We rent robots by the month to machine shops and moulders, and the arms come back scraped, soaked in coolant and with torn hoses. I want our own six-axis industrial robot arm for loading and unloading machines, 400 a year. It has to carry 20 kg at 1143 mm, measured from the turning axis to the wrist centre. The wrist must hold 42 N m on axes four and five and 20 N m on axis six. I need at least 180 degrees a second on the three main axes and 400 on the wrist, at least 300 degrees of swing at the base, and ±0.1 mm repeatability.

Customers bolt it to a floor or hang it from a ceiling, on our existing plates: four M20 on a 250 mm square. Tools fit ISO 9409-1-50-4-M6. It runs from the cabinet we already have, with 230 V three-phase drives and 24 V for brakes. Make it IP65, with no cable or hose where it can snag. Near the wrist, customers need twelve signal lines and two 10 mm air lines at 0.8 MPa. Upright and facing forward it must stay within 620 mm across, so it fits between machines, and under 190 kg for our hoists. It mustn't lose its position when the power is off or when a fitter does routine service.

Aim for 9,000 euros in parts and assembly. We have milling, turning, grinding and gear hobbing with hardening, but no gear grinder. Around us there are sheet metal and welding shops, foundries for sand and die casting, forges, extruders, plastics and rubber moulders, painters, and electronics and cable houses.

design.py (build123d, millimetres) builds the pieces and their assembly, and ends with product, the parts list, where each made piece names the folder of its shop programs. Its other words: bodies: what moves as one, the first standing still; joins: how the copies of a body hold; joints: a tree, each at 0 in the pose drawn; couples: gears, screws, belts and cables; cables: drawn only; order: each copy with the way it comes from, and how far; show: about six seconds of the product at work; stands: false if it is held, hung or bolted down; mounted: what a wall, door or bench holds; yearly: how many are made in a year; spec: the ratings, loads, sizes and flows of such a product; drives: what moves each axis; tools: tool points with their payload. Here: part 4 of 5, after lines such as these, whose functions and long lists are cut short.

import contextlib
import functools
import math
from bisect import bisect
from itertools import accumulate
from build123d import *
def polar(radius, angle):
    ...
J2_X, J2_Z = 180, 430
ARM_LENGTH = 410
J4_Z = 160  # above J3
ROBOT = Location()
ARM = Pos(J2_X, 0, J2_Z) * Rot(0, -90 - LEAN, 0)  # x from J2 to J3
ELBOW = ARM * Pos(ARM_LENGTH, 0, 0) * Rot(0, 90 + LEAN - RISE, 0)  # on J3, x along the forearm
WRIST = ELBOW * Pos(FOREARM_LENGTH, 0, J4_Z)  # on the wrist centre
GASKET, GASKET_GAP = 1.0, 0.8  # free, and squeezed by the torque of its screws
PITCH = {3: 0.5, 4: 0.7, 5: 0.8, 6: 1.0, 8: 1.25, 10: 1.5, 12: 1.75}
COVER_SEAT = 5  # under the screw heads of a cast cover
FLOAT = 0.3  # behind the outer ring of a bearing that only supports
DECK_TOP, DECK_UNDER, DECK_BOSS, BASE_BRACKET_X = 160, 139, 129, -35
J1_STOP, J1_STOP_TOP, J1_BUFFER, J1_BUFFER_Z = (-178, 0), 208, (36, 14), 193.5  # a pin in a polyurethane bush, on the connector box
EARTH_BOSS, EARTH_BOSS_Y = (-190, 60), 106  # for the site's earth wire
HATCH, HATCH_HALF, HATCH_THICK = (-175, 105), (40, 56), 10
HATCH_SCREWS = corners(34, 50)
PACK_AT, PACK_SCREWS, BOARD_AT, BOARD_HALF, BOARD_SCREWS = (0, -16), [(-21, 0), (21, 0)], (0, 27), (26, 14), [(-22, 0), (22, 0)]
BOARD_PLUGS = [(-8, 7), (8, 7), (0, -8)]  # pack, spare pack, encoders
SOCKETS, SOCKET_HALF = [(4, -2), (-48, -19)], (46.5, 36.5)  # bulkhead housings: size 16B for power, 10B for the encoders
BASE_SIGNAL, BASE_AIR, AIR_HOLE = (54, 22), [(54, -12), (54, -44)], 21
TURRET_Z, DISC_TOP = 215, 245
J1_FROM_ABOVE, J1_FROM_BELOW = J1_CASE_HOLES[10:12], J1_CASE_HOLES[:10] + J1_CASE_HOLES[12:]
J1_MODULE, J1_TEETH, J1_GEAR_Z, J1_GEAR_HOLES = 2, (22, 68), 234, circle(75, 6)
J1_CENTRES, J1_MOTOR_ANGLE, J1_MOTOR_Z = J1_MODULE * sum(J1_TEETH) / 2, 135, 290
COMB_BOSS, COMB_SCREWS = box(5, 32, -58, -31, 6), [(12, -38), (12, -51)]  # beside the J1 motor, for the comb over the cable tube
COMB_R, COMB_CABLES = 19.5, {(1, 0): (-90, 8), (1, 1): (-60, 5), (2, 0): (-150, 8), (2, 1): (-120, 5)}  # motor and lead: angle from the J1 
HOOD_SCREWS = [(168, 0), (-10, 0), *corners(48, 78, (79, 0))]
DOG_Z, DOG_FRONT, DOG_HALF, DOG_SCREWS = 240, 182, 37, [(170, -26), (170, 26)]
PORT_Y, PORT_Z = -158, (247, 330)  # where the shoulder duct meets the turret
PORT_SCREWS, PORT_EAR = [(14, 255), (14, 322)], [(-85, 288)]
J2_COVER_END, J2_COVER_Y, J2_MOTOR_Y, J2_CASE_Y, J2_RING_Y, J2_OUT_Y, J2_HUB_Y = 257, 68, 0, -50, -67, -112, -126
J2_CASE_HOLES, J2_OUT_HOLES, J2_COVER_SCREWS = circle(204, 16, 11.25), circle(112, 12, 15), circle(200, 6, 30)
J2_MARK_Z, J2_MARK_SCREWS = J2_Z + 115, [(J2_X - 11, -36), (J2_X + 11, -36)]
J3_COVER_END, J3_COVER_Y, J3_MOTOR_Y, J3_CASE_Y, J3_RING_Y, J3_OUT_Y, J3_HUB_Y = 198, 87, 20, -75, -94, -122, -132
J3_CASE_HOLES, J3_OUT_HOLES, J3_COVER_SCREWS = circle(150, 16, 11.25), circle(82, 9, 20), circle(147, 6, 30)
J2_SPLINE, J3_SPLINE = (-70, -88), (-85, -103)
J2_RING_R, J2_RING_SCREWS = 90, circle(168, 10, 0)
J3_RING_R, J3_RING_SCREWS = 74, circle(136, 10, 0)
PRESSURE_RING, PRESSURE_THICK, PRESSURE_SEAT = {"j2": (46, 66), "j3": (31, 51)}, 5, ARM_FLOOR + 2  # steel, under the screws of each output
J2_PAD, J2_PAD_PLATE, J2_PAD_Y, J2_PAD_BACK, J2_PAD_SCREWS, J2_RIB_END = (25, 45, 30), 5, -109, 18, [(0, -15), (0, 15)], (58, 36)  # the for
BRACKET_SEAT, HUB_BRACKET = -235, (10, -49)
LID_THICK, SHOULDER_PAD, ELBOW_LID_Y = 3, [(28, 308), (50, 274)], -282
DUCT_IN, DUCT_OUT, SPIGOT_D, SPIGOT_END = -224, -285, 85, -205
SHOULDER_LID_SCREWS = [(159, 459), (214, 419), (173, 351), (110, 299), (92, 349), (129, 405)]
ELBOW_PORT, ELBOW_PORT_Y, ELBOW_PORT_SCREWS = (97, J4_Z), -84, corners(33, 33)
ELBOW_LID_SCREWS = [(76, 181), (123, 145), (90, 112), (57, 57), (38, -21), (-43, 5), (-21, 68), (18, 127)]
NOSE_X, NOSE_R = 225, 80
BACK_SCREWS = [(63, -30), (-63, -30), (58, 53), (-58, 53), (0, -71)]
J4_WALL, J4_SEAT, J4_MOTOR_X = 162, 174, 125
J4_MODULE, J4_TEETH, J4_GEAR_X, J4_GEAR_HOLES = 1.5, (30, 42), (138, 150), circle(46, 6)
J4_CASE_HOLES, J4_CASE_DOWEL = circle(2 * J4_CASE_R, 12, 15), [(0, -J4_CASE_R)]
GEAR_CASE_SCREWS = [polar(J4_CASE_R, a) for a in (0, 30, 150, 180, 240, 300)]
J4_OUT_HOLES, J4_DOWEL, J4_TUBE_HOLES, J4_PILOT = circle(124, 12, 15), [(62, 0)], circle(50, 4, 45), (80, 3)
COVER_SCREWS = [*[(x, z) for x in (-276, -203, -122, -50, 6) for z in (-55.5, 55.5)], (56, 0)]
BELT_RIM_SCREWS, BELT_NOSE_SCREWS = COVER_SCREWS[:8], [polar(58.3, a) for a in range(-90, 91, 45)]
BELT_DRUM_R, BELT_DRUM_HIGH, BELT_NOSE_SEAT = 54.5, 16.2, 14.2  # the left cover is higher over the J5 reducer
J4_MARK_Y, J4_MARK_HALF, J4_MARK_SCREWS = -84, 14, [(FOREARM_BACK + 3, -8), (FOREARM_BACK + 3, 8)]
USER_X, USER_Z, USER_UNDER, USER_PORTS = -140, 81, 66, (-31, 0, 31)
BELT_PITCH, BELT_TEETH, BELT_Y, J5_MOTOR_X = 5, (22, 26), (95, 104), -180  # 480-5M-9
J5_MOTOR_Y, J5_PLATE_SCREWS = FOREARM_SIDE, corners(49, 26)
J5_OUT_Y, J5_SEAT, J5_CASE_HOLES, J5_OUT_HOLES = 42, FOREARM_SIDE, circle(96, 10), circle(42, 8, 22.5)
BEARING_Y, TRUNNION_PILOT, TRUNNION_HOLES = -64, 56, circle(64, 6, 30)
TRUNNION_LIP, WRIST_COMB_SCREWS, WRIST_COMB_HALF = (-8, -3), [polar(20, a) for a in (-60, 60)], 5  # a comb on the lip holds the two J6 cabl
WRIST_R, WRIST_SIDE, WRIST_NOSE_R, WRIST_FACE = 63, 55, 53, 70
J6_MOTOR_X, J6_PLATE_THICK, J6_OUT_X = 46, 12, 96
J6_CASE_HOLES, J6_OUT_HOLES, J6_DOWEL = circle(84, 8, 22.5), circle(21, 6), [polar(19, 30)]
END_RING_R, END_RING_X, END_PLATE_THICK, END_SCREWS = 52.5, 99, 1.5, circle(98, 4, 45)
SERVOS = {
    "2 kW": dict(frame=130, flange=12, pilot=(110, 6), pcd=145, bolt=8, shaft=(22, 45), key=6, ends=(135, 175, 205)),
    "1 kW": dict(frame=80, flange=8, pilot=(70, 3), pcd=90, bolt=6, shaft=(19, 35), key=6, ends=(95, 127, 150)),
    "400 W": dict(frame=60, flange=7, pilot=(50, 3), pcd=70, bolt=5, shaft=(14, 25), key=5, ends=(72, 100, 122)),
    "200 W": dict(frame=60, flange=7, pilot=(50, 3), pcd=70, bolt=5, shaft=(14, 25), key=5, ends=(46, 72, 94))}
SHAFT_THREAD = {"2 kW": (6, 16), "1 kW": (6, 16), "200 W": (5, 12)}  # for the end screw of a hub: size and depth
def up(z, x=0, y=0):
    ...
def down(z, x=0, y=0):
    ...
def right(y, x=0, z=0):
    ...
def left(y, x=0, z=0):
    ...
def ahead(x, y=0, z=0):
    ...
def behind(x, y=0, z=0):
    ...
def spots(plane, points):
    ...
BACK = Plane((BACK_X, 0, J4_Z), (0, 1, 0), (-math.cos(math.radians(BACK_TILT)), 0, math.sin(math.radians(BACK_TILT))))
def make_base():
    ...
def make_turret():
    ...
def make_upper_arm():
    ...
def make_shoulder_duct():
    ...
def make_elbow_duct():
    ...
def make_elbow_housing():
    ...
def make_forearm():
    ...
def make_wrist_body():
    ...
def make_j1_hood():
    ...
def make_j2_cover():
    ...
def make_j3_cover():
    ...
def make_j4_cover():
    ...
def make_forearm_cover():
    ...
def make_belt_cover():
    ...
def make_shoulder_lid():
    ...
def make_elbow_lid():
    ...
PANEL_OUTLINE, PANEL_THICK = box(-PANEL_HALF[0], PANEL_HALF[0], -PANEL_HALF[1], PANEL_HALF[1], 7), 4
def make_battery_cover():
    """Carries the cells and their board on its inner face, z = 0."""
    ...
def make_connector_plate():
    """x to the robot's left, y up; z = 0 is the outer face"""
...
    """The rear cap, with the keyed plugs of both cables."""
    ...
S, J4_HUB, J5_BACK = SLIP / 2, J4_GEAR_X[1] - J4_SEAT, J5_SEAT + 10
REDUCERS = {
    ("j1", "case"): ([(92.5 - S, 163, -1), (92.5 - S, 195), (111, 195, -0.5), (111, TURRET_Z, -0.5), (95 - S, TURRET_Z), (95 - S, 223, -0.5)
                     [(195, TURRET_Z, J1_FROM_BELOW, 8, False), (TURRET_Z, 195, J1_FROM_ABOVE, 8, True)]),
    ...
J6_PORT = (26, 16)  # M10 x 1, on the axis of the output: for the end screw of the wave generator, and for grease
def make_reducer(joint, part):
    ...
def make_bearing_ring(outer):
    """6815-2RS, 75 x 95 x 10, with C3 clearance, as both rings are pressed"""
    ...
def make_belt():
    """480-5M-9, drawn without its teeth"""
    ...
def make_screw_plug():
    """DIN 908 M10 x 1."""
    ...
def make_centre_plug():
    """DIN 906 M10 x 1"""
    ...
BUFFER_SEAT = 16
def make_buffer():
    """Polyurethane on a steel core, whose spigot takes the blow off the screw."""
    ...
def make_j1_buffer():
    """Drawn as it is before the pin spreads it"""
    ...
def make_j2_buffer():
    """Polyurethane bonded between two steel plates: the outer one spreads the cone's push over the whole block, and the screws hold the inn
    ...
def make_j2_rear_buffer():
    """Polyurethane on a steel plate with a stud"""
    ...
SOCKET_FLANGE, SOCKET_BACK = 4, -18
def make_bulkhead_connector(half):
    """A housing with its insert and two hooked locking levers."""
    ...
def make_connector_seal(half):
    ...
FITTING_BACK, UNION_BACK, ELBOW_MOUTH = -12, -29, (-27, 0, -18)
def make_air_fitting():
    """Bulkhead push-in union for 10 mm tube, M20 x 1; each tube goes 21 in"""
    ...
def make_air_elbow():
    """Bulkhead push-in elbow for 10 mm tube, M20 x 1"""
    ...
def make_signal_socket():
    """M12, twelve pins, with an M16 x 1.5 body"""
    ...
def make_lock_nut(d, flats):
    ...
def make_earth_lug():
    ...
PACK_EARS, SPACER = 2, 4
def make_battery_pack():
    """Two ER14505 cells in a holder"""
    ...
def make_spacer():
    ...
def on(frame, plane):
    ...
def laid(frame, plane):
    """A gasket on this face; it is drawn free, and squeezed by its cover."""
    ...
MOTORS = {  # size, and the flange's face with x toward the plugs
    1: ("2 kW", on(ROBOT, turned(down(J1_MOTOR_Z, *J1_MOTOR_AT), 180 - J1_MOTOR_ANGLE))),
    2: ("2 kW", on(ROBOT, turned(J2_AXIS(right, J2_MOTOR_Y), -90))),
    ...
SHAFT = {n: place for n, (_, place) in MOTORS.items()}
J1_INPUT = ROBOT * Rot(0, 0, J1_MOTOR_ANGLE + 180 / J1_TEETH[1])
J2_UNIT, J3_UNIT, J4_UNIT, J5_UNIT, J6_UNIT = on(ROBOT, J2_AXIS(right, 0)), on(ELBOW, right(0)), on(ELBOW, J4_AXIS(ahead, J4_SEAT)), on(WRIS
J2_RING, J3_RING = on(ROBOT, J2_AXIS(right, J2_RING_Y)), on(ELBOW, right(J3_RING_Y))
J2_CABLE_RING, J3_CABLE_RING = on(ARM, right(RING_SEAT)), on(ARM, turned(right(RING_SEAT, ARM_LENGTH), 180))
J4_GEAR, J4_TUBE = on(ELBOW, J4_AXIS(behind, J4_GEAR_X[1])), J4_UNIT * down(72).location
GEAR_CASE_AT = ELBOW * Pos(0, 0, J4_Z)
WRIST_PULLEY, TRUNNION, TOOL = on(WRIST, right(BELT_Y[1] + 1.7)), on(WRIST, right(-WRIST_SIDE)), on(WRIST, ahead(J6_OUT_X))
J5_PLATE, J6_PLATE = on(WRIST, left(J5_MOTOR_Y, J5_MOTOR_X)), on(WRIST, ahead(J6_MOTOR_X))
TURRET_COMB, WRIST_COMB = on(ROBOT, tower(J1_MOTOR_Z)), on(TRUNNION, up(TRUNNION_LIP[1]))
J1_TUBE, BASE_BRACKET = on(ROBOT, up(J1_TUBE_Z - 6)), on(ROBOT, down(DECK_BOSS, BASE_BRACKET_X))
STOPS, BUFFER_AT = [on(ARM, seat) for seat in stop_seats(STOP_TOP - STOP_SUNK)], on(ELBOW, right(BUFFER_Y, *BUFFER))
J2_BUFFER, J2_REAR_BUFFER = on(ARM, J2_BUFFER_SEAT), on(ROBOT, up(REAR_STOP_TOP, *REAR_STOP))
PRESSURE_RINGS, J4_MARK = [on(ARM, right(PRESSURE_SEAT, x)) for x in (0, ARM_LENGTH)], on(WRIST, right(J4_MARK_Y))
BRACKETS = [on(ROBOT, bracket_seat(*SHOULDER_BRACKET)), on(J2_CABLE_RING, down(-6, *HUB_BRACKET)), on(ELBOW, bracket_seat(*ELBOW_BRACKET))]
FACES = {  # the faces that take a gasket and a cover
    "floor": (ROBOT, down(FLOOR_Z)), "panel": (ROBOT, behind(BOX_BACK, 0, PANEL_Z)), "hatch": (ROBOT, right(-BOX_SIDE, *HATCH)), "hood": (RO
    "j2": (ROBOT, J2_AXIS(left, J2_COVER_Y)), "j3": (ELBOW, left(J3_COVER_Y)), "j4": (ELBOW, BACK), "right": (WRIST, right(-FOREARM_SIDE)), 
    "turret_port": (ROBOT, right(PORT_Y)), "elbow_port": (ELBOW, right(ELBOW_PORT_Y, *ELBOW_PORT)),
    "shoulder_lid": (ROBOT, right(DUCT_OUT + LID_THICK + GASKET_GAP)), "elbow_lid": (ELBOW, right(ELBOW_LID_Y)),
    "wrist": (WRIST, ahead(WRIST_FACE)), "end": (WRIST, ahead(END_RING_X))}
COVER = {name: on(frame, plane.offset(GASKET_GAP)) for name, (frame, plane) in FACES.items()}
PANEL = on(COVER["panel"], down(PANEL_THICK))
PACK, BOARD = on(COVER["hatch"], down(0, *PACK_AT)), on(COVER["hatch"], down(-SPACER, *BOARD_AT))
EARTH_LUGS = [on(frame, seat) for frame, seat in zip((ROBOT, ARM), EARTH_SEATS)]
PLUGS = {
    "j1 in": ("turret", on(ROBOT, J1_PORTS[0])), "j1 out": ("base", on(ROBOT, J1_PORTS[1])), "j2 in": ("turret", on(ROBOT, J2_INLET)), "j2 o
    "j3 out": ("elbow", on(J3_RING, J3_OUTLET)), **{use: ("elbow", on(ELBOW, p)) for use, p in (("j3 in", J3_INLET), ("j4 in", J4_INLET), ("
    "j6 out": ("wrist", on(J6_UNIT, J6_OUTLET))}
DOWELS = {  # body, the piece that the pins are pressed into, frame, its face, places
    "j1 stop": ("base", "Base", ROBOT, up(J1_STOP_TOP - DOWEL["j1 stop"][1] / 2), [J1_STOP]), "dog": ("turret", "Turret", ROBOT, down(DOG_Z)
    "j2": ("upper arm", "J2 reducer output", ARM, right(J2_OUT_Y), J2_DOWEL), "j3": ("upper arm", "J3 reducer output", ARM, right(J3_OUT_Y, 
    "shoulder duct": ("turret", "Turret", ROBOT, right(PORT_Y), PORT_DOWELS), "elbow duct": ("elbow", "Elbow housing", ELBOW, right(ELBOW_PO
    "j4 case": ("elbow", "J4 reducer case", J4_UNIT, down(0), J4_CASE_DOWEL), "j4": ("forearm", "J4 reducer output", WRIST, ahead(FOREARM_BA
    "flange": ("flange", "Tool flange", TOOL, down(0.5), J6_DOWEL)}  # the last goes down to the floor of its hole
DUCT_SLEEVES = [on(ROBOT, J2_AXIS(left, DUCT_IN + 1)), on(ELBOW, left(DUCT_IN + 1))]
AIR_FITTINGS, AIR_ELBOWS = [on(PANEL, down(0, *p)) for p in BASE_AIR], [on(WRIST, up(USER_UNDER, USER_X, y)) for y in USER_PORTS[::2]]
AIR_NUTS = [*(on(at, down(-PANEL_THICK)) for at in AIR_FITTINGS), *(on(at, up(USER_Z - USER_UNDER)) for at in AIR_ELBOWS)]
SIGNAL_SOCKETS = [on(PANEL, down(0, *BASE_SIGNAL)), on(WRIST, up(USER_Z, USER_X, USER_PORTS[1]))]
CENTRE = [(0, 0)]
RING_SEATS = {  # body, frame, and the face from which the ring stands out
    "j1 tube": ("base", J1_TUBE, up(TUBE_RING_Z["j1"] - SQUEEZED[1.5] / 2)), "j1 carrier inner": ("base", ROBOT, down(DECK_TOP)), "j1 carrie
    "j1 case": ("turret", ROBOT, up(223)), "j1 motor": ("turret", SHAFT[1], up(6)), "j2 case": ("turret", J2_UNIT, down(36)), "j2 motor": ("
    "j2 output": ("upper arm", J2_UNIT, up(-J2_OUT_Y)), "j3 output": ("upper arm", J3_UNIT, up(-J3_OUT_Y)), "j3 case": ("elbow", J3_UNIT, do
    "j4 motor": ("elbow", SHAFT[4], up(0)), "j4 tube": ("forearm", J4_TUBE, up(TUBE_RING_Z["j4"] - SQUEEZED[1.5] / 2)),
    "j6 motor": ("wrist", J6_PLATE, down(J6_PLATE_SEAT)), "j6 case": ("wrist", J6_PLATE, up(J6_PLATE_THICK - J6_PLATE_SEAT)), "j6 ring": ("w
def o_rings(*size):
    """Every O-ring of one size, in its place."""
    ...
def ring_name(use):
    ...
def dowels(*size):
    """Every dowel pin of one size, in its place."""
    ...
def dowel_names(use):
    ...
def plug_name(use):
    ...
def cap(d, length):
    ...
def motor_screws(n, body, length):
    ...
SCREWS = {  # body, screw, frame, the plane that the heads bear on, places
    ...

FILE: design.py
    "base earth": ("base", "DIN6900 M4x8", EARTH_LUGS[0], up(1), CENTRE),
    "site earth": ("base", "DIN6900 M6x10", ROBOT, left(EARTH_BOSS_Y), [EARTH_BOSS]),
    "base bracket": ("base", cap(4, 8), BASE_BRACKET, up(BRACKET["base"]["thick"]), BRACKET["base"]["holes"]),
    "hatch": ("base", cap(4, 16), COVER["hatch"], up(HATCH_THICK), HATCH_SCREWS),
    "pack": ("base", cap(3, 8), PACK, up(PACK_EARS), PACK_SCREWS),
    "board": ("base", cap(3, 10), BOARD, up(1.6), BOARD_SCREWS),
    "j1 gear": ("J1 input", cap(4, 16), J1_INPUT, up(J1_GEAR_Z + 7), J1_GEAR_HOLES),
    "j1 pinion": ("J1 rotor", cap(6, 16), SHAFT[1], up(50), CENTRE),
    "j1 case": ("turret", cap(8, 35), ROBOT, down(195), J1_FROM_BELOW),
    "j1 case above": ("turret", cap(8, 45), ROBOT, up(DISC_TOP - 0.5), J1_FROM_ABOVE),
    "j1 motor": motor_screws(1, "turret", 25),
    "turret comb": ("turret", cap(4, 10), TURRET_COMB, up(TURRET_COMB_THICK), COMB_SCREWS),
    "dog": ("turret", cap(10, 35), ROBOT, down(DOG_UNDER), DOG_SCREWS),
    "hood": ("turret", cap(5, 12), COVER["hood"], up(COVER_SEAT), HOOD_SCREWS),
    "zero plate": ("turret", cap(4, 8), ROBOT, up(J2_MARK_Z + ZERO_PLATE_THICK), J2_MARK_SCREWS),
    "j2 case": ("turret", cap(8, 45), J2_RING, up(J2_RING_SEAT), J2_CASE_HOLES),
    "j2 motor": motor_screws(2, "turret", 20),
    "j2": ("turret", cap(5, 12), COVER["j2"], up(COVER_SEAT), J2_COVER_SCREWS),
    "shoulder duct": ("turret", cap(6, 80), ROBOT, right(PORT_Y - 70), PORT_SCREWS),
    "shoulder ear": ("turret", cap(6, 20), ROBOT, right(PORT_Y - 10), PORT_EAR),
    **{f"bracket {k + 1}": (body, cap(4, 6), BRACKETS[k], up(BRACKET["arm"]["thick"]), BRACKET["arm"]["holes"]) for k, body in enumerate(("turret", "upper arm", "elbow"))},
    "shoulder_lid": ("turret", "ISO7380 M4x10", COVER["shoulder_lid"], up(LID_THICK), SHOULDER_LID_SCREWS),
    "j2 shaft": ("J2 rotor", cap(6, 55), SHAFT[2], up(J2_MOTOR_Y - J2_SPLINE[1]), CENTRE),
    "j2 output": ("upper arm", cap(10, 45), PRESSURE_RINGS[0], up(PRESSURE_THICK), J2_OUT_HOLES),
    "j3 output": ("upper arm", cap(10, 35), PRESSURE_RINGS[1], up(PRESSURE_THICK), J3_OUT_HOLES),
    "j2 buffer": ("upper arm", cap(4, 16), J2_BUFFER, up(J2_PAD_PLATE), J2_PAD_SCREWS),
    "arm earth": ("upper arm", "DIN6900 M4x8", EARTH_LUGS[1], up(1), CENTRE),
    **{f"j3 stop {k + 1}": ("upper arm", cap(8, 35), at, up(STOP_SEAT), STOP_SCREWS) for k, at in enumerate(STOPS)},
    "j2 cable ring": ("upper arm", cap(4, 10), J2_CABLE_RING, up(4), J2_RING_SCREWS),
    "j3 cable ring": ("upper arm", cap(4, 10), J3_CABLE_RING, up(4), J3_RING_SCREWS),
    "j3 shaft": ("J3 rotor", cap(6, 100), SHAFT[3], up(J3_MOTOR_Y - J3_SPLINE[1]), CENTRE),
    "j3 case": ("elbow", cap(6, 40), J3_RING, up(J3_RING_SEAT), J3_CASE_HOLES),
    "j3 motor": motor_screws(3, "elbow", 20),
    "j3": ("elbow", cap(4, 12), COVER["j3"], up(COVER_SEAT), J3_COVER_SCREWS),
    "buffer": ("elbow", cap(8, 45), BUFFER_AT, up(BUFFER_SEAT), CENTRE),
    "elbow duct": ("elbow", cap(5, 16), COVER["elbow_port"], up(8), ELBOW_PORT_SCREWS),
    "elbow_lid": ("elbow", "ISO7380 M4x10", COVER["elbow_lid"], up(LID_THICK), ELBOW_LID_SCREWS),
    "j4 case": ("elbow", cap(6, 25), GEAR_CASE_AT, behind(J4_WALL), J4_CASE_HOLES),
    "gear case": ("elbow", cap(5, 30), GEAR_CASE_AT, behind(GEAR_CASE_SEAT), GEAR_CASE_SCREWS),
    "j4 motor": motor_screws(4, "elbow", 16),
    "j4": ("elbow", cap(4, 12), ELBOW, BACK.offset(GASKET_GAP + COVER_SEAT), BACK_SCREWS),
    "j4 pinion": ("J4 rotor", "ISO4026 M4x6", SHAFT[4], behind(S / 2 - 13, 0, J4_SET_SCREW), CENTRE),
    "j4 gear": ("J4 input", cap(3, 20), J4_GEAR, up(J4_GEAR_X[1] - J4_GEAR_X[0]), J4_GEAR_HOLES),
    "j4 tube": ("forearm", cap(4, 12), J4_TUBE, down(11), J4_TUBE_HOLES),
    "j4 output": ("forearm", cap(5, 30), J4_UNIT, down(35), J4_OUT_HOLES),
    "j5 case": ("forearm", "ISO7380 M5x20", J5_UNIT, up(J5_BACK), J5_CASE_HOLES),
    "j5 motor": motor_screws(5, "forearm", 12),
    "j5 plate": ("forearm", cap(5, 16), J5_PLATE, up(J5_PLATE_THICK), J5_PLATE_SCREWS),
    "right": ("forearm", cap(4, 12), COVER["right"], up(COVER_SEAT), COVER_SCREWS),
    "left": ("forearm", cap(4, 12), COVER["left"], up(COVER_SEAT), BELT_RIM_SCREWS),
    "left nose": ("forearm", cap(3, 20), COVER["left"], up(BELT_NOSE_SEAT), BELT_NOSE_SCREWS),
    "j4 zero plate": ("forearm", cap(3, 6), J4_MARK, up(J4_MARK_THICK), J4_MARK_SCREWS),
    "motor pulley": ("J5 rotor", "ISO4026 M4x6", SHAFT[5], behind(S / 2 - 13, 0, MOTOR_SET_SCREW), CENTRE),
    "wrist pulley": ("J5 input", "ISO4026 M4x6", WRIST_PULLEY, behind(S / 2 - 13, 0, WRIST_SET_SCREW), CENTRE),
    "j5 output": ("wrist", "DIN7984 M8x16", WRIST, right(J5_OUT_Y - 6), J5_OUT_HOLES),
    "trunnion": ("wrist", cap(4, 20), TRUNNION, up(TRUNNION_SEAT), TRUNNION_HOLES),
    "wrist comb": ("wrist", cap(3, 8), WRIST_COMB, up(WRIST_COMB_THICK), WRIST_COMB_SCREWS),
    "j6 motor": motor_screws(6, "wrist", 16),
    "j6 hub": ("J6 rotor", cap(5, 14), J6_UNIT, up(6), CENTRE),
    "end ring": ("wrist", cap(4, 45), J6_UNIT, up(END_RING_SEAT), J6_CASE_HOLES),
    "end": ("wrist", "ISO7380 M3x6", COVER["end"], up(END_PLATE_THICK), END_SCREWS),
    "flange": ("flange", cap(5, 14), TOOL, up(FLANGE_SEAT), J6_OUT_HOLES)}


def screws(name):
    """Every screw of one size, in its place."""
    return [on(frame, spot) * make_screw(name) for _, size, frame, plane, places in SCREWS.values() if size == name for spot in spots(plane, places)]


def screw_names(use):
    size, uses = SCREWS[use][1], list(SCREWS)
    before = sum(len(SCREWS[other][4]) for other in uses[:uses.index(use)] if SCREWS[other][1] == size)
    return [f"{screw_piece(size)}-{before + k + 1}" for k in range(len(SCREWS[use][4]))]


def screw_piece(size):
    return {"ISO4762": "Cap screw", "ISO7380": "Button screw", "ISO4026": "Set screw", "DIN7984": "Low head screw", "DIN6900": "Earth screw"}[size[:7]] + size[7:]


# ================================================================ harness
LINKS = {"base": ROBOT, "turret": ROBOT, "upper arm": ARM, "elbow": ELBOW, "forearm": WRIST, "wrist": WRIST}


def point(frame, *xyz):
    return (frame * Pos(*xyz)).position


def heading(frame, *xyz):
    return point(frame, *xyz) - frame.position


def station(body, x, y, z, radius=0):
    return body, point(LINKS[body], x, y, z), radius


def route(stations):
    """(body, point, direction) along straights between stations (body, point, bend radius), and round each bend."""
    ways = [(b[1] - a[1]).normalized() for a, b in zip(stations, stations[1:])]
    out = [(*stations[0][:2], ways[0])]
    for (body, at, r), a, b in zip(stations[1:], ways, ways[1:]):
        half = math.radians(a.get_angle(b)) / 2
        if half < 0.01:
            out.append((body, at, a))
            continue
        middle = [(body, at + (b - a).normalized() * r * (1 / math.cos(half) - 1), (a + b).normalized())] if half > 0.4 else []
        out += [(body, at - a * r * math.tan(half), a), *middle, (body, at + b * r * math.tan(half), b)]
    out.append((*stations[-1][:2], ways[-1]))
    return [out[0], *(b for a, b in zip(out, out[1:]) if (b[1] - a[1]).length > 2 or b is out[-1])]


# The harness is of robot cable for 360 degrees of twist a metre, and is tied with each joint in the middle of its range.
# Between its ties it has, with a loop in the base, 0.53 m for J1 to the turret's comb and 0.97 m to the shoulder; 0.41 m for J2, with a loop in the hub;
# 0.53 m for J3, with a bow in the arm; 0.68 m for J4, with a loop in the elbow; and 0.4 m for J5, from the J4 tube to the wrist's comb, with a bow in the right cheek.
HARNESS_R, ARM_WAY, LOOP_X, LOOP_Z = 36, -171, -73, 46
BASE_WAY, BASE_LOOP, ELBOW_LOOP = DECK_BOSS - BRACKET["base"]["notch"][1], (-25, 100, 108), (34, 114, 86)
TRUNK = route([
    station("base", -90, 0, BASE_WAY), station("base", BASE_LOOP[0], 0, BASE_WAY, 45), station("base", BASE_LOOP[0], BASE_LOOP[2], BASE_WAY, 62),
    station("base", *BASE_LOOP[1:], BASE_WAY, 62), station("base", BASE_LOOP[1], 0, BASE_WAY, 45),
    station("base", 0, 0, BASE_WAY, 45), station("turret", 0, 0, 299, HARNESS_R), station("turret", -46, -100, 289, 60),
    station("turret", -46, -258, 289, HARNESS_R), station("turret", 98, -258, 289, 70), station("turret", J2_X, -258, J2_Z, HARNESS_R),
    station("upper arm", 0, -202, 0, HARNESS_R), station("upper arm", 0, ARM_WAY, LOOP_Z, HARNESS_R), station("upper arm", LOOP_X, ARM_WAY, LOOP_Z, HARNESS_R),
    station("upper arm", LOOP_X, ARM_WAY, HUB_BRACKET[1], HARNESS_R), station("upper arm", 70, ARM_WAY, HUB_BRACKET[1], 80),
    station("upper arm", 190, ARM_WAY, 22, 80), station("upper arm", 300, ARM_WAY, 22, 80), station("upper arm", ARM_LENGTH, ARM_WAY, 0, HARNESS_R),
    station("elbow", 0, -258, 0, HARNESS_R), station("elbow", 19, -258, 100, 60), station("elbow", 92, -258, J4_Z, HARNESS_R),
    station("elbow", ELBOW_PORT[0], -55, J4_Z, HARNESS_R), station("elbow", ELBOW_LOOP[1], 0, ELBOW_LOOP[2], HARNESS_R),
    station("elbow", ELBOW_LOOP[0], 0, ELBOW_LOOP[2], HARNESS_R), station("elbow", ELBOW_LOOP[0], 0, J4_Z, HARNESS_R), station("forearm", -292, 0, 0)])


def strand(slot, until):
    """One cable's place in the harness, up to the trunk's point that lies nearest to until."""
    side, last, out = heading(ROBOT, 0, -1, 0), TRUNK[0][2], []
    for body, at, way in TRUNK[:1 + min(range(len(TRUNK)), key=lambda k: (TRUNK[k][1] - until).length)]:
        side, last = side - (last + way) * (side.dot(way) / (1 + last.dot(way))), way
        out.append((body, at + side * slot[0] + way.cross(side) * slot[1], way))
    return out


def cable(d, finish, source, slot, leaves, run_on, tail, end):
    """From a pin on the connector plate, along the trunk, and by its own way to its plug."""
    bend, along = 3 * d + 0.5, strand(slot, station(*leaves)[1])
    (_, first, way), (body, last, onward) = along[0], along[-1]
    head = route([("base", source, 0), ("base", source + way * 25, 40), ("base", first - way * 25, 40), ("base", first, 0)])
    rest = route([(body, last, 0), (body, last + onward * run_on, bend), *(station(*(*s, bend)[:5]) for s in tail), end[0], end[1]])
    return drawn(d, finish, head[:-1] + along + rest[1:])


def drawn(d, finish, points):
    return {"d": d, "finish": finish, "through": [[body, xyz(at), xyz(way)] for body, at, way in points]}


def xyz(vector):
    return [round(v, 3) for v in vector]


def motor_cable(n, lead, body, d, slot, leaves, run_on, tail, approach):
    size, place = MOTORS[n]
    at, way = servo_outlet(size, lead)
    pin = point(PANEL, SOCKETS[lead][0] + (-7, 7)[n % 2], SOCKETS[lead][1] + 18 * ((n - 1) // 2 - 1), -SOCKET_BACK - GASKET_GAP)
    end = (body, point(place, *(at + way * approach)), 3 * d + 0.5), (body, point(place, *at), 0)
    return cable(d, ("orange rubber", "green rubber")[lead], pin, slot, leaves, run_on, tail, end)


def combed_cable(n, lead, run_on, tail, approach):
    """A cable of the J1 or J2 motor rises straight from the tube into its notch of the turret's comb."""
    angle, d = COMB_CABLES[n, lead]
    x, y = polar(COMB_R, J1_MOTOR_ANGLE + angle)
    return motor_cable(n, lead, "turret", d, (y, -x), IN_TURRET, run_on, tail, approach)


def user_line(d, finish, source, slot, tail, approach, outlet):
    end = ("forearm", approach, 3 * d + 0.5), ("forearm", outlet, 0)
    return cable(d, finish, source, slot, IN_FOREARM, 18, tail, end)


def air_line(k, slot):
    x, y, z = ELBOW_MOUTH
    return user_line(10, "blue plastic", point(AIR_FITTINGS[1 - k], 0, 0, UNION_BACK), slot, [], point(AIR_ELBOWS[k], x - 55, y, z), point(AIR_ELBOWS[k], x, y, z))


EARTH_SLOT = (-13.5, 0.5)
IN_TURRET, IN_ELBOW, IN_FOREARM = ("turret", 0, 0, 260), ("elbow", 91, -220, J4_Z), ("forearm", -292, 0, 0)


def harness():
    # the J6 cables lie side by side in a slack bow in the right cheek; one bend of R27 takes them into the J5 axis, and J5 only twists them
    j6_way = lambda way: [*(("forearm", x, y, z + 5 * way, 32) for x, y, z in ((-262, -77, -12), (-200, -77, 50), (-135, -77, -48), (-85, -81, 0))), ("wrist", 0, -81, WRIST_COMB_HALF * way, 27)]
    signal = [point(SIGNAL_SOCKETS[1], 0, 0, FITTING_BACK - drop) for drop in (28, 0)]
    plug, across = BOARD_PLUGS[0]
    in_base = lambda d, finish, *points: drawn(d, finish, route([("base", p, 3 * d + 1) for p in points]))
    pin = lambda socket, x, y, z=0: point(PANEL, SOCKETS[socket][0] + x, SOCKETS[socket][1] + y, z - SOCKET_BACK - GASKET_GAP)
    lug = lambda k, along, high=2.8: point(EARTH_LUGS[k], 0, -along, high)
    return [
        combed_cable(1, 0, 40, [("turret", -4, 8, 335)], 50),
        combed_cable(1, 1, 40, [], 50),
        combed_cable(2, 0, 53, [], 135),
        combed_cable(2, 1, 46, [], 125),
        motor_cable(3, 0, "elbow", 7, (12.5, -4.5), IN_ELBOW, 144, [("elbow", 102, -40, 66), ("elbow", 10, -4, 67)], 85),
        motor_cable(3, 1, "elbow", 5, (12, 4.5), IN_ELBOW, 144, [("elbow", 86, -48, 80), ("elbow", 34, 10, 58)], 85),
        motor_cable(4, 0, "elbow", 6, (-6.5, -9.3), IN_ELBOW, 195, [("elbow", 4, -38, 124)], 60),
        motor_cable(4, 1, "elbow", 5, (-12, -4.5), IN_ELBOW, 180, [("elbow", 8, -44, 140)], 44),
        motor_cable(5, 0, "forearm", 6, (-6, 9.3), IN_FOREARM, 20, [], 18),
        motor_cable(5, 1, "forearm", 5, (-10.5, 5.8), IN_FOREARM, 20, [], 18),
        motor_cable(6, 0, "wrist", 6, (0, 8.2), IN_FOREARM, 18, j6_way(-1), 26),
        motor_cable(6, 1, "wrist", 5, (6, 9.3), IN_FOREARM, 18, j6_way(1), 26),
        user_line(6, "black rubber", point(SIGNAL_SOCKETS[0], 0, 0, FITTING_BACK), (6, -9.3), [("forearm", -232, 0, USER_Z + FITTING_BACK - 28)], *signal),
        air_line(0, (5.2, 0)),
        air_line(1, (-5.2, 0)),
        in_base(4, "#b5c81e plastic", pin(0, 0, 28), pin(0, 0, 28, 25), lug(0, 50), lug(0, 17)),
        cable(3, "#b5c81e plastic", pin(0, 0, -28), EARTH_SLOT, ("upper arm", -37, ARM_WAY, HUB_BRACKET[1]), 72, [("upper arm", 25, -150, -25)], [("upper arm", lug(1, 32, 8), 10), ("upper arm", lug(1, 17), 0)]),
        *(in_base(1.5, colour, point(PACK, x, -20, 16.3), point(PACK, x, -20, 28), point(BOARD, plug + way, across, 28 - SPACER), point(BOARD, plug + way, across, 1.6))
          for colour, x, way in (("red plastic", -7.5, -1), ("black plastic", 7.5, 1))),
        in_base(4, "grey plastic", point(BOARD, *BOARD_PLUGS[2], 1.6), point(BOARD, *BOARD_PLUGS[2], 35), pin(1, 0, 28, 30), pin(1, 0, 28))]


if __name__ == "__main__":
    bracket, stop = make_cable_bracket("arm"), make_j3_stop()
    assembly = Compound(children=[
        ROBOT * make_base(),  # Base-1
        on(ROBOT, up(J1_BUFFER_Z, *J1_STOP)) * make_j1_buffer(),  # J1 buffer-1
        on(ROBOT, down(182)) * make_shaft_seal(185, 210, 13),  # J1 shaft seal-1
        J1_TUBE * make_cable_tube("j1"),  # J1 cable tube-1
        BASE_BRACKET * make_cable_bracket("base"),  # Base bracket-1
        laid(*FACES["floor"]) * make_gasket("floor"),  # Floor gasket-1
        COVER["floor"] * make_floor_plate(),  # Floor plate-1
        laid(*FACES["panel"]) * make_gasket("panel"),  # Connector gasket-1
        PANEL * make_connector_plate(),  # Connector plate-1
        laid(PANEL, down(0, *SOCKETS[0])) * make_connector_seal(SOCKET_HALF[0]),  # Motor connector seal-1
        laid(PANEL, down(0, *SOCKETS[1])) * make_connector_seal(SOCKET_HALF[1]),  # Connector seal-1
        on(PANEL, down(-GASKET_GAP, *SOCKETS[0])) * make_bulkhead_connector(SOCKET_HALF[0]),  # Motor connector-1
        on(PANEL, down(-GASKET_GAP, *SOCKETS[1])) * make_bulkhead_connector(SOCKET_HALF[1]),  # Encoder connector-1
        *[at * make_air_fitting() for at in AIR_FITTINGS],  # Air fitting
        *[at * make_air_elbow() for at in AIR_ELBOWS],  # Air elbow
        *[at * make_lock_nut(20, 24) for at in AIR_NUTS],  # Bulkhead nut
        *[at * make_signal_socket() for at in SIGNAL_SOCKETS],  # Signal socket
        on(PANEL, up(PANEL_THICK, *BASE_SIGNAL)) * make_lock_nut(16, 19),  # Lock nut-1
        *[at * make_earth_lug() for at in EARTH_LUGS],  # Earth lug
        laid(*FACES["hatch"]) * make_gasket("hatch"),  # Battery gasket-1
        COVER["hatch"] * make_battery_cover(),  # Battery cover-1
        PACK * make_battery_pack(),  # Battery pack-1
        *[on(BOARD, down(0, *at)) * make_spacer() for at in BOARD_SCREWS],  # Spacer
        BOARD * make_battery_board(),  # Battery board-1
        ROBOT * make_reducer("j1", "case"),  # J1 reducer case-1
        ROBOT * make_reducer("j1", "output"),  # J1 reducer output-1
        J1_INPUT * make_reducer("j1", "input"),  # J1 reducer input-1
        on(J1_INPUT, up(J1_GEAR_Z)) * make_j1_centre_gear(),  # J1 centre gear-1
        SHAFT[1] * make_j1_pinion(),  # J1 pinion-1
        ROBOT * make_turret(),  # Turret-1
        on(ROBOT, down(258)) * make_shaft_seal(55, 68, 7),  # J1 tube seal-1
        *[at * make_screw_plug() for _, at in PLUGS.values()],  # Screw plug
        TURRET_COMB * make_turret_comb(),  # Turret comb-1
        ROBOT * make_j1_dog(),  # J1 dog-1
        J2_REAR_BUFFER * make_j2_rear_buffer(),  # J2 rear buffer-1
        laid(*FACES["hood"]) * make_gasket("hood"),  # Hood gasket-1
        COVER["hood"] * make_j1_hood(),  # J1 hood-1
        on(ROBOT, up(J2_MARK_Z)) * make_zero_plate(),  # Zero plate-1
        J2_UNIT * make_reducer("j2", "case"),  # J2 reducer case-1
        on(ARM, right(0)) * make_reducer("j2", "output"),  # J2 reducer output-1
        SHAFT[2] * make_reducer("j2", "input"),  # J2 reducer input-1
        SHAFT[2] * make_input_shaft("j2"),  # J2 input shaft-1

        J2_RING * make_j2_seal_ring(),  # J2 seal ring-1
        on(J2_RING, down(57)) * make_shaft_seal(160, 185, 10),  # J2 shaft seal-1
        laid(*FACES["j2"]) * make_gasket("j2"),  # J2 gasket-1
        COVER["j2"] * make_j2_cover(),  # J2 cover-1
        laid(*FACES["turret_port"]) * make_gasket("turret_port"),  # Shoulder duct gasket-1
        ROBOT * make_shoulder_duct(),  # Shoulder duct-1
        laid(*FACES["shoulder_lid"]) * make_gasket("shoulder_lid"),  # Shoulder lid gasket-1
        COVER["shoulder_lid"] * make_shoulder_lid(),  # Shoulder lid-1
        *[at * bracket for at in BRACKETS],  # Cable bracket
        ARM * make_upper_arm(),  # Upper arm-1
        on(ARM, left(J2_HUB_Y)) * make_wear_sleeve(160, 12.5),  # J2 wear sleeve-1
        on(ARM, left(J3_HUB_Y, ARM_LENGTH)) * make_wear_sleeve(120, 9),  # J3 wear sleeve-1
        *[at * make_wear_sleeve(SPIGOT_D, 16) for at in DUCT_SLEEVES],  # Duct wear sleeve
        PRESSURE_RINGS[0] * make_pressure_ring("j2"),  # J2 pressure ring-1
        PRESSURE_RINGS[1] * make_pressure_ring("j3"),  # J3 pressure ring-1
        J2_BUFFER * make_j2_buffer(),  # J2 buffer-1
        *[at * stop for at in STOPS],  # J3 stop
        J2_CABLE_RING * make_cable_ring("j2"),  # J2 cable ring-1
        J3_CABLE_RING * make_cable_ring("j3"),  # J3 cable ring-1
        *[on(ring, up(9)) * make_shaft_seal(85, 100, 9) for ring in (J2_CABLE_RING, J3_CABLE_RING)],  # Duct seal
        ELBOW * make_elbow_housing(),  # Elbow housing-1
        J3_UNIT * make_reducer("j3", "case"),  # J3 reducer case-1
        on(ARM, right(0, ARM_LENGTH)) * make_reducer("j3", "output"),  # J3 reducer output-1
        on(SHAFT[3], up(J3_MOTOR_Y)) * make_reducer("j3", "input"),  # J3 reducer input-1
        SHAFT[3] * make_input_shaft("j3"),  # J3 input shaft-1
        J3_RING * make_j3_seal_ring(),  # J3 seal ring-1
        on(J3_RING, down(36)) * make_shaft_seal(120, 135, 8),  # J3 shaft seal-1
        laid(*FACES["j3"]) * make_gasket("j3"),  # J3 gasket-1
        COVER["j3"] * make_j3_cover(),  # J3 cover-1
        BUFFER_AT * make_buffer(),  # Buffer-1
        laid(*FACES["elbow_port"]) * make_gasket("elbow_port"),  # Elbow duct gasket-1
        ELBOW * make_elbow_duct(),  # Elbow duct-1
        laid(*FACES["elbow_lid"]) * make_gasket("elbow_lid"),  # Elbow lid gasket-1
        COVER["elbow_lid"] * make_elbow_lid(),  # Elbow lid-1
        GEAR_CASE_AT * make_j4_gear_case(),  # J4 gear case-1
        on(GEAR_CASE_AT, ahead(J4_MOTOR_X + 2)) * make_shaft_seal(35, 47, 7),  # J4 tube seal-1
        on(GEAR_CASE_AT, behind(NOSE_X)) * make_shaft_seal(135, 150, 9),  # J4 shaft seal-1
        SHAFT[4] * make_j4_pinion(),  # J4 pinion-1
        J4_GEAR * make_j4_gear(),  # J4 gear-1
        J4_UNIT * make_reducer("j4", "case"),  # J4 reducer case-1
        J4_UNIT * make_reducer("j4", "output"),  # J4 reducer output-1
        J4_UNIT * make_reducer("j4", "input"),  # J4 reducer input-1
        J4_TUBE * make_cable_tube("j4"),  # J4 cable tube-1
        laid(*FACES["j4"]) * make_gasket("j4"),  # J4 gasket-1
        COVER["j4"] * make_j4_cover(),  # J4 cover-1
        WRIST * make_forearm(),  # Forearm-1
        laid(*FACES["right"]) * make_gasket("forearm"),  # Forearm gasket-1
        laid(*FACES["left"]) * make_gasket("belt"),  # Belt gasket-1
        COVER["right"] * make_forearm_cover(),  # Forearm cover-1
        COVER["left"] * make_belt_cover(),  # Belt cover-1
        J4_MARK * make_j4_zero_plate(),  # J4 zero plate-1
        J5_PLATE * make_j5_motor_plate(),  # J5 motor plate-1
        SHAFT[5] * make_motor_pulley(),  # Motor pulley-1
        WRIST_PULLEY * make_wrist_pulley(),  # Wrist pulley-1
        on(WRIST, left(BELT_Y[0])) * make_belt(),  # Timing belt-1
        J5_UNIT * make_reducer("j5", "case"),  # J5 reducer case-1
        J5_UNIT * make_reducer("j5", "output"),  # J5 reducer output-1
        J5_UNIT * make_reducer("j5", "input"),  # J5 reducer input-1
        on(WRIST, right(BEARING_Y)) * make_bearing_ring(True),  # Bearing outer ring-1
        on(WRIST, right(BEARING_Y)) * make_bearing_ring(False),  # Bearing inner ring-1
        on(WRIST, left(BEARING_Y + FLOAT)) * make_shaft_seal(75, 90, 6),  # J5 shaft seal-1
        TRUNNION * make_j5_trunnion(),  # J5 trunnion-1
        WRIST_COMB * make_wrist_comb(),  # Wrist comb-1
        WRIST * make_wrist_body(),  # Wrist body-1
        J6_PLATE * make_j6_motor_plate(),  # J6 motor plate-1
        J6_UNIT * make_reducer("j6", "case"),  # J6 reducer case-1
        J6_UNIT * make_reducer("j6", "output"),  # J6 reducer output-1
        on(SHAFT[6], up(WRIST_FACE - J6_MOTOR_X)) * make_reducer("j6", "input"),  # J6 reducer input-1
        laid(*FACES["wrist"]) * make_gasket("wrist"),  # Wrist gasket-1
        J6_UNIT * make_end_ring(),  # End ring-1
        on(WRIST, behind(END_RING_X)) * make_shaft_seal(56, 72, 5),  # J6 shaft seal-1
        laid(*FACES["end"]) * make_gasket("end"),  # End gasket-1
        COVER["end"] * make_end_plate(),  # End plate-1
        TOOL * make_centre_plug(),  # Centre plug-1
        TOOL * make_tool_flange(),  # Tool flange-1
        on(TOOL, up(12)) * make_flange_plug(),  # Flange plug-1
        SHAFT[1] * make_stator("2 kW"),  # J1 stator-1
        SHAFT[1] * make_rotor("2 kW"),  # J1 rotor-1
        SHAFT[1] * make_brake("2 kW"),  # J1 brake-1
        SHAFT[1] * make_encoder("2 kW"),  # J1 encoder-1
        SHAFT[2] * make_stator("2 kW"),  # J2 stator-1
        SHAFT[2] * make_rotor("2 kW"),  # J2 rotor-1
        SHAFT[2] * make_brake("2 kW"),  # J2 brake-1
        SHAFT[2] * make_encoder("2 kW"),  # J2 encoder-1
        SHAFT[3] * make_stator("1 kW"),  # J3 stator-1
        SHAFT[3] * make_rotor("1 kW"),  # J3 rotor-1
        SHAFT[3] * make_brake("1 kW"),  # J3 brake-1
        SHAFT[3] * make_encoder("1 kW"),  # J3 encoder-1
        SHAFT[4] * make_stator("400 W"),  # J4 stator-1
        SHAFT[4] * make_rotor("400 W"),  # J4 rotor-1
        SHAFT[4] * make_brake("400 W"),  # J4 brake-1
        SHAFT[4] * make_encoder("400 W"),  # J4 encoder-1
        SHAFT[5] * make_stator("400 W"),  # J5 stator-1
        SHAFT[5] * make_rotor("400 W"),  # J5 rotor-1
        SHAFT[5] * make_brake("400 W"),  # J5 brake-1
        SHAFT[5] * make_encoder("400 W"),  # J5 encoder-1
        SHAFT[6] * make_stator("200 W"),  # J6 stator-1
        SHAFT[6] * make_rotor("200 W"),  # J6 rotor-1
        SHAFT[6] * make_brake("200 W"),  # J6 brake-1
        SHAFT[6] * make_encoder("200 W"),  # J6 encoder-1
        *[ring for ring in o_rings(32, 1.5)],  # O-ring 32x1.5
        *[ring for ring in o_rings(45, 2.5)],  # O-ring 45x2.5
        *[ring for ring in o_rings(51, 2.5)],  # O-ring 51x2.5
        *[ring for ring in o_rings(52, 1.5)],  # O-ring 52x1.5
        *[ring for ring in o_rings(53, 2.5)],  # O-ring 53x2.5
        *[ring for ring in o_rings(72, 1.5)],  # O-ring 72x1.5
        *[ring for ring in o_rings(73, 2.5)],  # O-ring 73x2.5
        *[ring for ring in o_rings(95, 3.55)],  # O-ring 95x3.55
        *[ring for ring in o_rings(103, 3.55)],  # O-ring 103x3.55
        *[ring for ring in o_rings(115, 2.5)],  # O-ring 115x2.5
        *[ring for ring in o_rings(125, 3.55)],  # O-ring 125x3.55
        *[ring for ring in o_rings(140, 3.55)],  # O-ring 140x3.55
        *[ring for ring in o_rings(183.7, 3.53)],  # O-ring 183.7x3.53
        *[pin for pin in dowels(4, 10)],  # Dowel pin 4x10
        *[pin for pin in dowels(5, 10)],  # Dowel pin 5x10
        *[pin for pin in dowels(6, 16)],  # Dowel pin 6x16
        *[pin for pin in dowels(8, 16)],  # Dowel pin 8x16
        *[pin for pin in dowels(12, 28)],  # Dowel pin 12x28
        *[pin for pin in dowels(16, 40)],  # Dowel pin 16x40
        *[screw for screw in screws("ISO4762 M3x6")],  # Cap screw M3x6
        *[screw for screw in screws("ISO4762 M3x8")],  # Cap screw M3x8
        *[screw for screw in screws("ISO4762 M3x10")],  # Cap screw M3x10
        *[screw for screw in screws("ISO4762 M3x20")],  # Cap screw M3x20
        *[screw for screw in screws("ISO4762 M4x6")],  # Cap screw M4x6
        *[screw for screw in screws("ISO4762 M4x8")],  # Cap screw M4x8
        *[screw for screw in screws("ISO4762 M4x10")],  # Cap screw M4x10
        *[screw for screw in screws("ISO4762 M4x12")],  # Cap screw M4x12
        *[screw for screw in screws("ISO4762 M4x16")],  # Cap screw M4x16
        *[screw for screw in screws("ISO4762 M4x20")],  # Cap screw M4x20
        *[screw for screw in screws("ISO4762 M4x45")],  # Cap screw M4x45
        *[screw for screw in screws("ISO4762 M5x12")],  # Cap screw M5x12
        *[screw for screw in screws("ISO4762 M5x14")],  # Cap screw M5x14
        *[screw for screw in screws("ISO4762 M5x16")],  # Cap screw M5x16
        *[screw for screw in screws("ISO4762 M5x30")],  # Cap screw M5x30
        *[screw for screw in screws("ISO4762 M6x16")],  # Cap screw M6x16
        *[screw for screw in screws("ISO4762 M6x20")],  # Cap screw M6x20
        *[screw for screw in screws("ISO4762 M6x25")],  # Cap screw M6x25
        *[screw for screw in screws("ISO4762 M6x40")],  # Cap screw M6x40
        *[screw for screw in screws("ISO4762 M6x55")],  # Cap screw M6x55
        *[screw for screw in screws("ISO4762 M6x80")],  # Cap screw M6x80
        *[screw for screw in screws("ISO4762 M6x100")],  # Cap screw M6x100
        *[screw for screw in screws("ISO4762 M8x20")],  # Cap screw M8x20
        *[screw for screw in screws("ISO4762 M8x25")],  # Cap screw M8x25
        *[screw for screw in screws("ISO4762 M8x35")],  # Cap screw M8x35
        *[screw for screw in screws("ISO4762 M8x45")],  # Cap screw M8x45
        *[screw for screw in screws("ISO4762 M10x35")],  # Cap screw M10x35
        *[screw for screw in screws("ISO4762 M10x40")],  # Cap screw M10x40
        *[screw for screw in screws("ISO4762 M10x45")],  # Cap screw M10x45
        *[screw for screw in screws("ISO4026 M4x6")],  # Set screw M4x6
        *[screw for screw in screws("ISO7380 M3x6")],  # Button screw M3x6
        *[screw for screw in screws("ISO7380 M4x10")],  # Button screw M4x10
        *[screw for screw in screws("ISO7380 M5x20")],  # Button screw M5x20
        *[screw for screw in screws("DIN7984 M8x16")],  # Low head screw M8x16
        *[screw for screw in screws("DIN6900 M4x8")],  # Earth screw M4x8
        *[screw for screw in screws("DIN6900 M6x10")],  # Earth screw M6x10
    ])


# ================================================================ the product
IRON, CAST = "ductile iron", "aluminium A356"  # the aluminium castings are heat-treated to T6 before they are machined
ALU, SHEET, STEEL, GEAR_STEEL, C45 = "aluminium 6061-T6", "aluminium 5052-H32", "mild steel S235", "case-hardening steel 16MnCr5", "steel C45"
WHITE, BLACK = "white paint", "blackened steel"
MADE = {
    (IRON, WHITE): ["Base", "Turret"],
    (CAST, WHITE): ["Upper arm", "Elbow housing", "Forearm", "Wrist body", "Shoulder duct", "Elbow duct", "J1 hood", "J2 cover", "J3 cover", "J4 cover", "Forearm cover", "Belt cover"],
    (ALU, WHITE): ["J2 seal ring", "J3 seal ring", "J2 cable ring", "J3 cable ring", "Battery cover"],
    (ALU, "aluminium"): ["J4 gear case", "J6 motor plate", "J5 motor plate", "Motor pulley", "Wrist pulley"],
    (SHEET, WHITE): ["Shoulder lid", "Elbow lid"],
    (STEEL, WHITE): ["Connector plate", "Floor plate"],
    ("stainless steel 304", "stainless steel"): ["Zero plate", "J4 zero plate", "Cable bracket", "Base bracket", "Turret comb", "Wrist comb"],
    (STEEL, BLACK): ["End plate"],
    (GEAR_STEEL, "steel"): ["J1 pinion", "J1 centre gear", "J2 input shaft", "J3 input shaft", "J4 pinion", "J4 gear"],
    (C45, "steel"): ["J1 cable tube", "J4 cable tube", "J5 trunnion"],
    (C45, WHITE): ["J1 dog"],
    (C45, BLACK): ["J3 stop", "End ring", "Tool flange", "J2 pressure ring", "J3 pressure ring"],
    ("rubber NBR", "black rubber"): ["Wrist gasket", "End gasket", "Flange plug"],
    ("FR4", "green plastic"): ["Battery board"],
    ("rubber NBR", "light grey rubber"): [f"{name} gasket" for name in (
        "Floor", "Connector", "Battery", "Hood", "J2", "J3", "J4", "Forearm", "Belt", "Shoulder duct", "Shoulder lid", "Elbow duct", "Elbow lid")]}
SERVO_RATINGS = {"2 kW": ("6.4 N m, 11 A", 8500), "1 kW": ("3.2 N m, 6 A", 3600), "400 W": ("1.27 N m, 2.8 A", 1600), "200 W": ("0.64 N m, 1.6 A", 1200)}
SERVO_PARTS = {"stator": (0.55, "black paint"), "rotor": (0.25, "steel"), "brake": (0.15, "dark grey paint"), "encoder": (0.05, "black plastic")}  # share of the mass
REDUCER_UNITS = {  # name with rated and peak torque, ratio, grams of case, output and input
    1: ("hollow cycloidal reducer size 50, 490 / 1225 N m", 32.54, 4900, 8800, 900), 2: ("cycloidal reducer size 80, 784 / 1960 N m", 101, 4300, 8500, 200),
    3: ("cycloidal reducer size 42, 412 / 1029 N m", 126, 2100, 4100, 100), 4: ("hollow strain wave reducer size 32, 76 / 216 N m", 50, 1100, 1600, 450),
    5: ("sealed strain wave reducer size 25 with input shaft, 51 / 127 N m", 50, 950, 550, 200), 6: ("strain wave reducer size 20, 25 / 56 N m", 50, 600, 240, 140)}
SEALS = {"J1 shaft seal": "185x210x13", "J1 tube seal": "55x68x7", "J2 shaft seal": "160x185x10", "J3 shaft seal": "120x135x8", "Duct seal": "85x100x9",
         "J4 tube seal": "35x47x7", "J4 shaft seal": "135x150x9", "J5 shaft seal": "75x90x6", "J6 shaft seal": "56x72x5"}
SLEEVES = {"J2 wear sleeve": (160, 15), "J3 wear sleeve": (120, 8), "Duct wear sleeve": (SPIGOT_D, 10)}  # shaft, grams


def thread(d, start, end, male=False, pitch=None):
    return {"male": male, "d": d, "pitch": pitch or PITCH[d], "from": [round(v, 3) for v in start], "to": [round(v, 3) for v in end]}


def servo_piece(size, part):
    (rating, grams), (share, finish), tip = SERVO_RATINGS[size], SERVO_PARTS[part], SERVOS[size]["shaft"][1]
    threads = [thread(SHAFT_THREAD[size][0], (0, 0, tip), (0, 0, tip - SHAFT_THREAD[size][1]))] if part == "rotor" and size in SHAFT_THREAD else []
    return {"bought": f"AC servo motor {size} 230 V, {rating}, with shaft seal, 24 V brake and absolute encoder", "material": "steel", "finish": finish, "grams": round(grams * share), "threads": threads}


def reducer_piece(n, part):
    name, ratio, *grams = REDUCER_UNITS[n]
    threads = [thread(d, (*p, z0), (*p, z1)) for z0, z1, places, d, threaded in REDUCERS[f"j{n}", part][1] if threaded for p in places]
    threads += [thread(10, *((0, 0, z) for z in J6_PORT), pitch=1)] * ((n, part) == (6, "output"))
    return {"bought": f"{name}, {ratio}:1, with its output bearing", "material": "steel", "finish": WHITE if part == "case" and n in (2, 3) else "steel",
            "grams": grams[("case", "output", "input").index(part)], "threads": threads}


def bought(name, material, finish, grams, *threads):
    return {"bought": name, "material": material, "finish": finish, "grams": grams, "threads": list(threads)}


def screw_entry(size, finish):
    d, length = (int(n) for n in size[9:].split("x"))
    name = {"DIN7984": "low head cap screw DIN 7984 {}, class 10.9", "DIN6900": "cap screw {} with a captive serrated lock washer, DIN 6900"}.get(size[:7])
    return bought(name.format(size[8:]), "steel", finish, round(d * d * (length + 2 * d) / 180, 1), thread(d, (0, 0, 0), (0, 0, -length), True)) if name else {"bought": size, "finish": finish}


def copies(*names):
    return [name if name.split("-")[-1].isdigit() or name[0] == "@" else name + "-1" for name in names]


def servo(n, *parts):
    return copies(*(f"J{n} {part}" for part in parts or SERVO_PARTS))


def reducer(n):
    return copies(*(f"J{n} reducer {part}" for part in ("case", "output", "input")))


FIXED = ("stator", "brake", "encoder")
BODIES = {
    "base": copies("Base"),
    "turret": copies("Turret", "J1 reducer case", "J1 tube seal", "J2 rear buffer", "Turret comb",
                     "J1 dog", "Hood gasket", "J1 hood", "Zero plate", "J2 reducer case", "J2 seal ring", "J2 shaft seal", "J2 gasket", "J2 cover",
                     "Shoulder duct gasket", "Shoulder duct", "Duct wear sleeve-1", "Shoulder lid gasket", "Shoulder lid", "Cable bracket-1", *servo(1, *FIXED), *servo(2, *FIXED)),
    "upper arm": copies("Upper arm", "J2 reducer output", "J3 reducer output", "J2 wear sleeve", "J3 wear sleeve", "J2 pressure ring", "J3 pressure ring", "J2 buffer", "J3 stop-1", "J3 stop-2",
                        "Earth lug-2", "J2 cable ring", "J3 cable ring", "Duct seal-1", "Duct seal-2", "Cable bracket-2"),
    "elbow": copies("Elbow housing", "J3 reducer case", "J3 seal ring", "J3 shaft seal", "J3 gasket", "J3 cover", "Buffer", "J4 shaft seal",
                    "Elbow duct gasket", "Elbow duct", "Duct wear sleeve-2", "Elbow lid gasket", "Elbow lid", "Cable bracket-3",
                    "J4 gear case", "J4 tube seal", "J4 reducer case", "J4 gasket", "J4 cover", *servo(3, *FIXED), *servo(4, *FIXED)),
    "forearm": copies("Forearm", "J4 reducer output", "J4 cable tube", "Forearm gasket", "Forearm cover", "Belt gasket", "Belt cover", "J4 zero plate",
                      "Air elbow-1", "Air elbow-2", "Bulkhead nut-3", "Bulkhead nut-4", "Signal socket-2",
                      "J5 motor plate", "Timing belt", "J5 reducer case", "Bearing outer ring", "J5 shaft seal", *servo(5, *FIXED)),
    "wrist": copies("Wrist body", "J5 reducer output", "J5 trunnion", "Wrist comb", "Bearing inner ring", "J6 motor plate", "J6 reducer case",
                    "Wrist gasket", "End ring", "J6 shaft seal", "End gasket", "End plate", *servo(6, *FIXED)),
    "flange": copies("Tool flange", "J6 reducer output", "Centre plug", "Flange plug"),
    "J1 input": copies("J1 reducer input", "J1 centre gear"), "J1 rotor": copies("J1 rotor", "J1 pinion"),
    "J2 rotor": copies("J2 rotor", "J2 input shaft", "J2 reducer input"), "J3 rotor": copies("J3 rotor", "J3 input shaft", "J3 reducer input"),
    "J4 input": copies("J4 reducer input", "J4 gear"), "J4 rotor": copies("J4 rotor", "J4 pinion"),
    "J5 input": copies("J5 reducer input", "Wrist pulley"), "J5 rotor": copies("J5 rotor", "Motor pulley"),
    "J6 rotor": copies("J6 rotor", "J6 reducer input")}
X, Y, Z = (1, 0, 0), (0, 1, 0), (0, 0, 1)


def hinge(name, on_body, moves, frame, at, axis, *limits):
    return {"name": name, "type": "hinge", "on": on_body, "moves": moves, "at": xyz(point(frame, *at)), "axis": [round(v, 6) for v in heading(frame, *axis)], **({"range": list(limits)} if limits else {})}


def through_reducer(n, follower, ratio):
    return {"follows": follower, "drive": f"J{n}", "ratio": ratio, "between": copies(f"J{n} reducer input", f"J{n} reducer output"), "unit": True}


def drive(n, rated, peak, speed):
    return {"joint": f"J{n}", "by": servo(n, "stator", "rotor"), "rated": rated, "peak": peak, "speed": speed, "brake": True}


def put(names, frame=None, travel=0):
    """One step of the assembly: the pieces come along the frame's z, from its plus side unless travel is negative."""
    step = {"put": copies(*([names] if isinstance(names, str) else names))}
    return {**step, "from": [round(v * math.copysign(1, travel), 6) for v in heading(frame, *Z)], "travel": abs(travel)} if travel else step


def steered(name, frame, *moves):
    """A step whose way in has corners; the moves lead from the piece's place outward."""
    return {**put(name), "path": [xyz(heading(frame, *move)) for move in moves]}


def fasten(use, travel=0):
    _, size, frame, plane, _ = SCREWS[use]
    return put(screw_names(use), on(frame, plane), travel or int(size.split("x")[1]) + 15)


def lay_ring(use, travel):
    """An O-ring goes to its seat along the seat's frame."""
    return put(ring_name(use), RING_SEATS[use][1], travel)


def press_dowels(use, travel=25):
    return put(dowel_names(use), on(*DOWELS[use][2:4]), travel)


def screw_plug(use, travel=20):
    return put(plug_name(use), PLUGS[use][1], travel)


def group(name, *steps):
    return {"group": name, "steps": list(steps)}


def closed(face, gasket_name, cover_name, travel):
    return [put(gasket_name, COVER[face], travel), put(cover_name, COVER[face], travel), fasten(face, travel + 30)]


ORDER = [
    # base and J1
    put("Base"), press_dowels("j1 stop", 50), put("J1 buffer", ROBOT, 30), screw_plug("j1 out"), fasten("site earth"),
    put("J1 shaft seal", ROBOT, 60), group("J1 tube", put("J1 cable tube"), lay_ring("j1 tube", -10)), put("@J1 tube", ROBOT, 90), fasten("j1 tube", 140),
    lay_ring("j1 carrier inner", 120), lay_ring("j1 carrier outer", 120),
    group("J1 unit", put(reducer(1)), put("J1 centre gear", ROBOT, 20), fasten("j1 gear")),
    group("J1 drive", put(servo(1)), put("J1 pinion", SHAFT[1], 45), fasten("j1 pinion")),
    group("turret", put("Turret"), put("J1 tube seal", ROBOT, -60), lay_ring("j1 case", -30), put("@J1 unit", ROBOT, -50), fasten("j1 case", 80), fasten("j1 case above", 50),
          press_dowels("dog", 50), put("J1 dog", ROBOT, -50), fasten("dog"), screw_plug("j1 in"), put("J2 rear buffer", J2_REAR_BUFFER, 30), press_dowels("shoulder duct"),
          steered("Turret comb", TURRET_COMB, (0, 0, 5), (35, 0, 0), (0, 0, 110)), fasten("turret comb", 120), lay_ring("j1 motor", -80), put("@J1 drive", ROBOT, 130), fasten("j1 motor", 240)),
    put("@turret", ROBOT, 130), fasten("j1 carrier", 200),
    put("Earth lug-1", EARTH_LUGS[0], 150), fasten("base earth", 150), put("Base bracket", BASE_BRACKET, 150), fasten("base bracket", 150),
    # J2
    lay_ring("j2 case", 150), put(reducer(2), J2_UNIT, 150), press_dowels("j2"),
    group("J2 ring", put("J2 seal ring"), put("J2 shaft seal", J2_RING, 20), screw_plug("j2 out")), put("@J2 ring", J2_RING, 110), fasten("j2 case", 140),
    group("J2 drive", put(servo(2)), put("J2 input shaft", SHAFT[2], 45), fasten("j2 shaft")),
    screw_plug("j2 in", 15), lay_ring("j2 motor", -90), put("@J2 drive", SHAFT[2], -200), fasten("j2 motor", 240),
    group("upper arm", put("Upper arm"), put(["J2 wear sleeve", "J3 wear sleeve"], J2_UNIT, -20), put("J2 buffer", J2_BUFFER, 25), fasten("j2 buffer", 50),
          put(["J3 stop-1", "J3 stop-2"], STOPS[0], 40), fasten("j3 stop 1"), fasten("j3 stop 2"), lay_ring("j2 output", -20), lay_ring("j3 output", -20)),
    put("Zero plate", ROBOT, 20), fasten("zero plate"), put("@upper arm", J2_UNIT, 110), put("J2 pressure ring", J2_UNIT, 90), fasten("j2 output", 130),
    # elbow and J3
    group("J3 ring", put("J3 seal ring"), put("J3 shaft seal", J3_RING, 20), screw_plug("j3 out")),
    group("J3 drive", put(servo(3)), put("J3 input shaft", SHAFT[3], 40), fasten("j3 shaft")),
    group("elbow", put("Elbow housing"), lay_ring("j3 case", 50), put(reducer(3), J3_UNIT, 60), press_dowels("j3"), put("@J3 ring", J3_RING, 50), fasten("j3 case", 80),
          lay_ring("j3 motor", -90), put("@J3 drive", SHAFT[3], -210), fasten("j3 motor", 180),
          put("Buffer", BUFFER_AT, 40), fasten("buffer"), *map(screw_plug, ("j3 in", "j4 in", "j4 out")), press_dowels("elbow duct"), put("J4 shaft seal", J4_UNIT, 20)),
    put("@elbow", J3_UNIT, -100), put("J3 pressure ring", J3_UNIT, 90), fasten("j3 output", 120), put("Earth lug-2", EARTH_LUGS[1], 90), fasten("arm earth", 90),
    # wrist and forearm, on the bench
    group("J6 plate", put("J6 motor plate"), lay_ring("j6 motor", -15), lay_ring("j6 case", 15)),
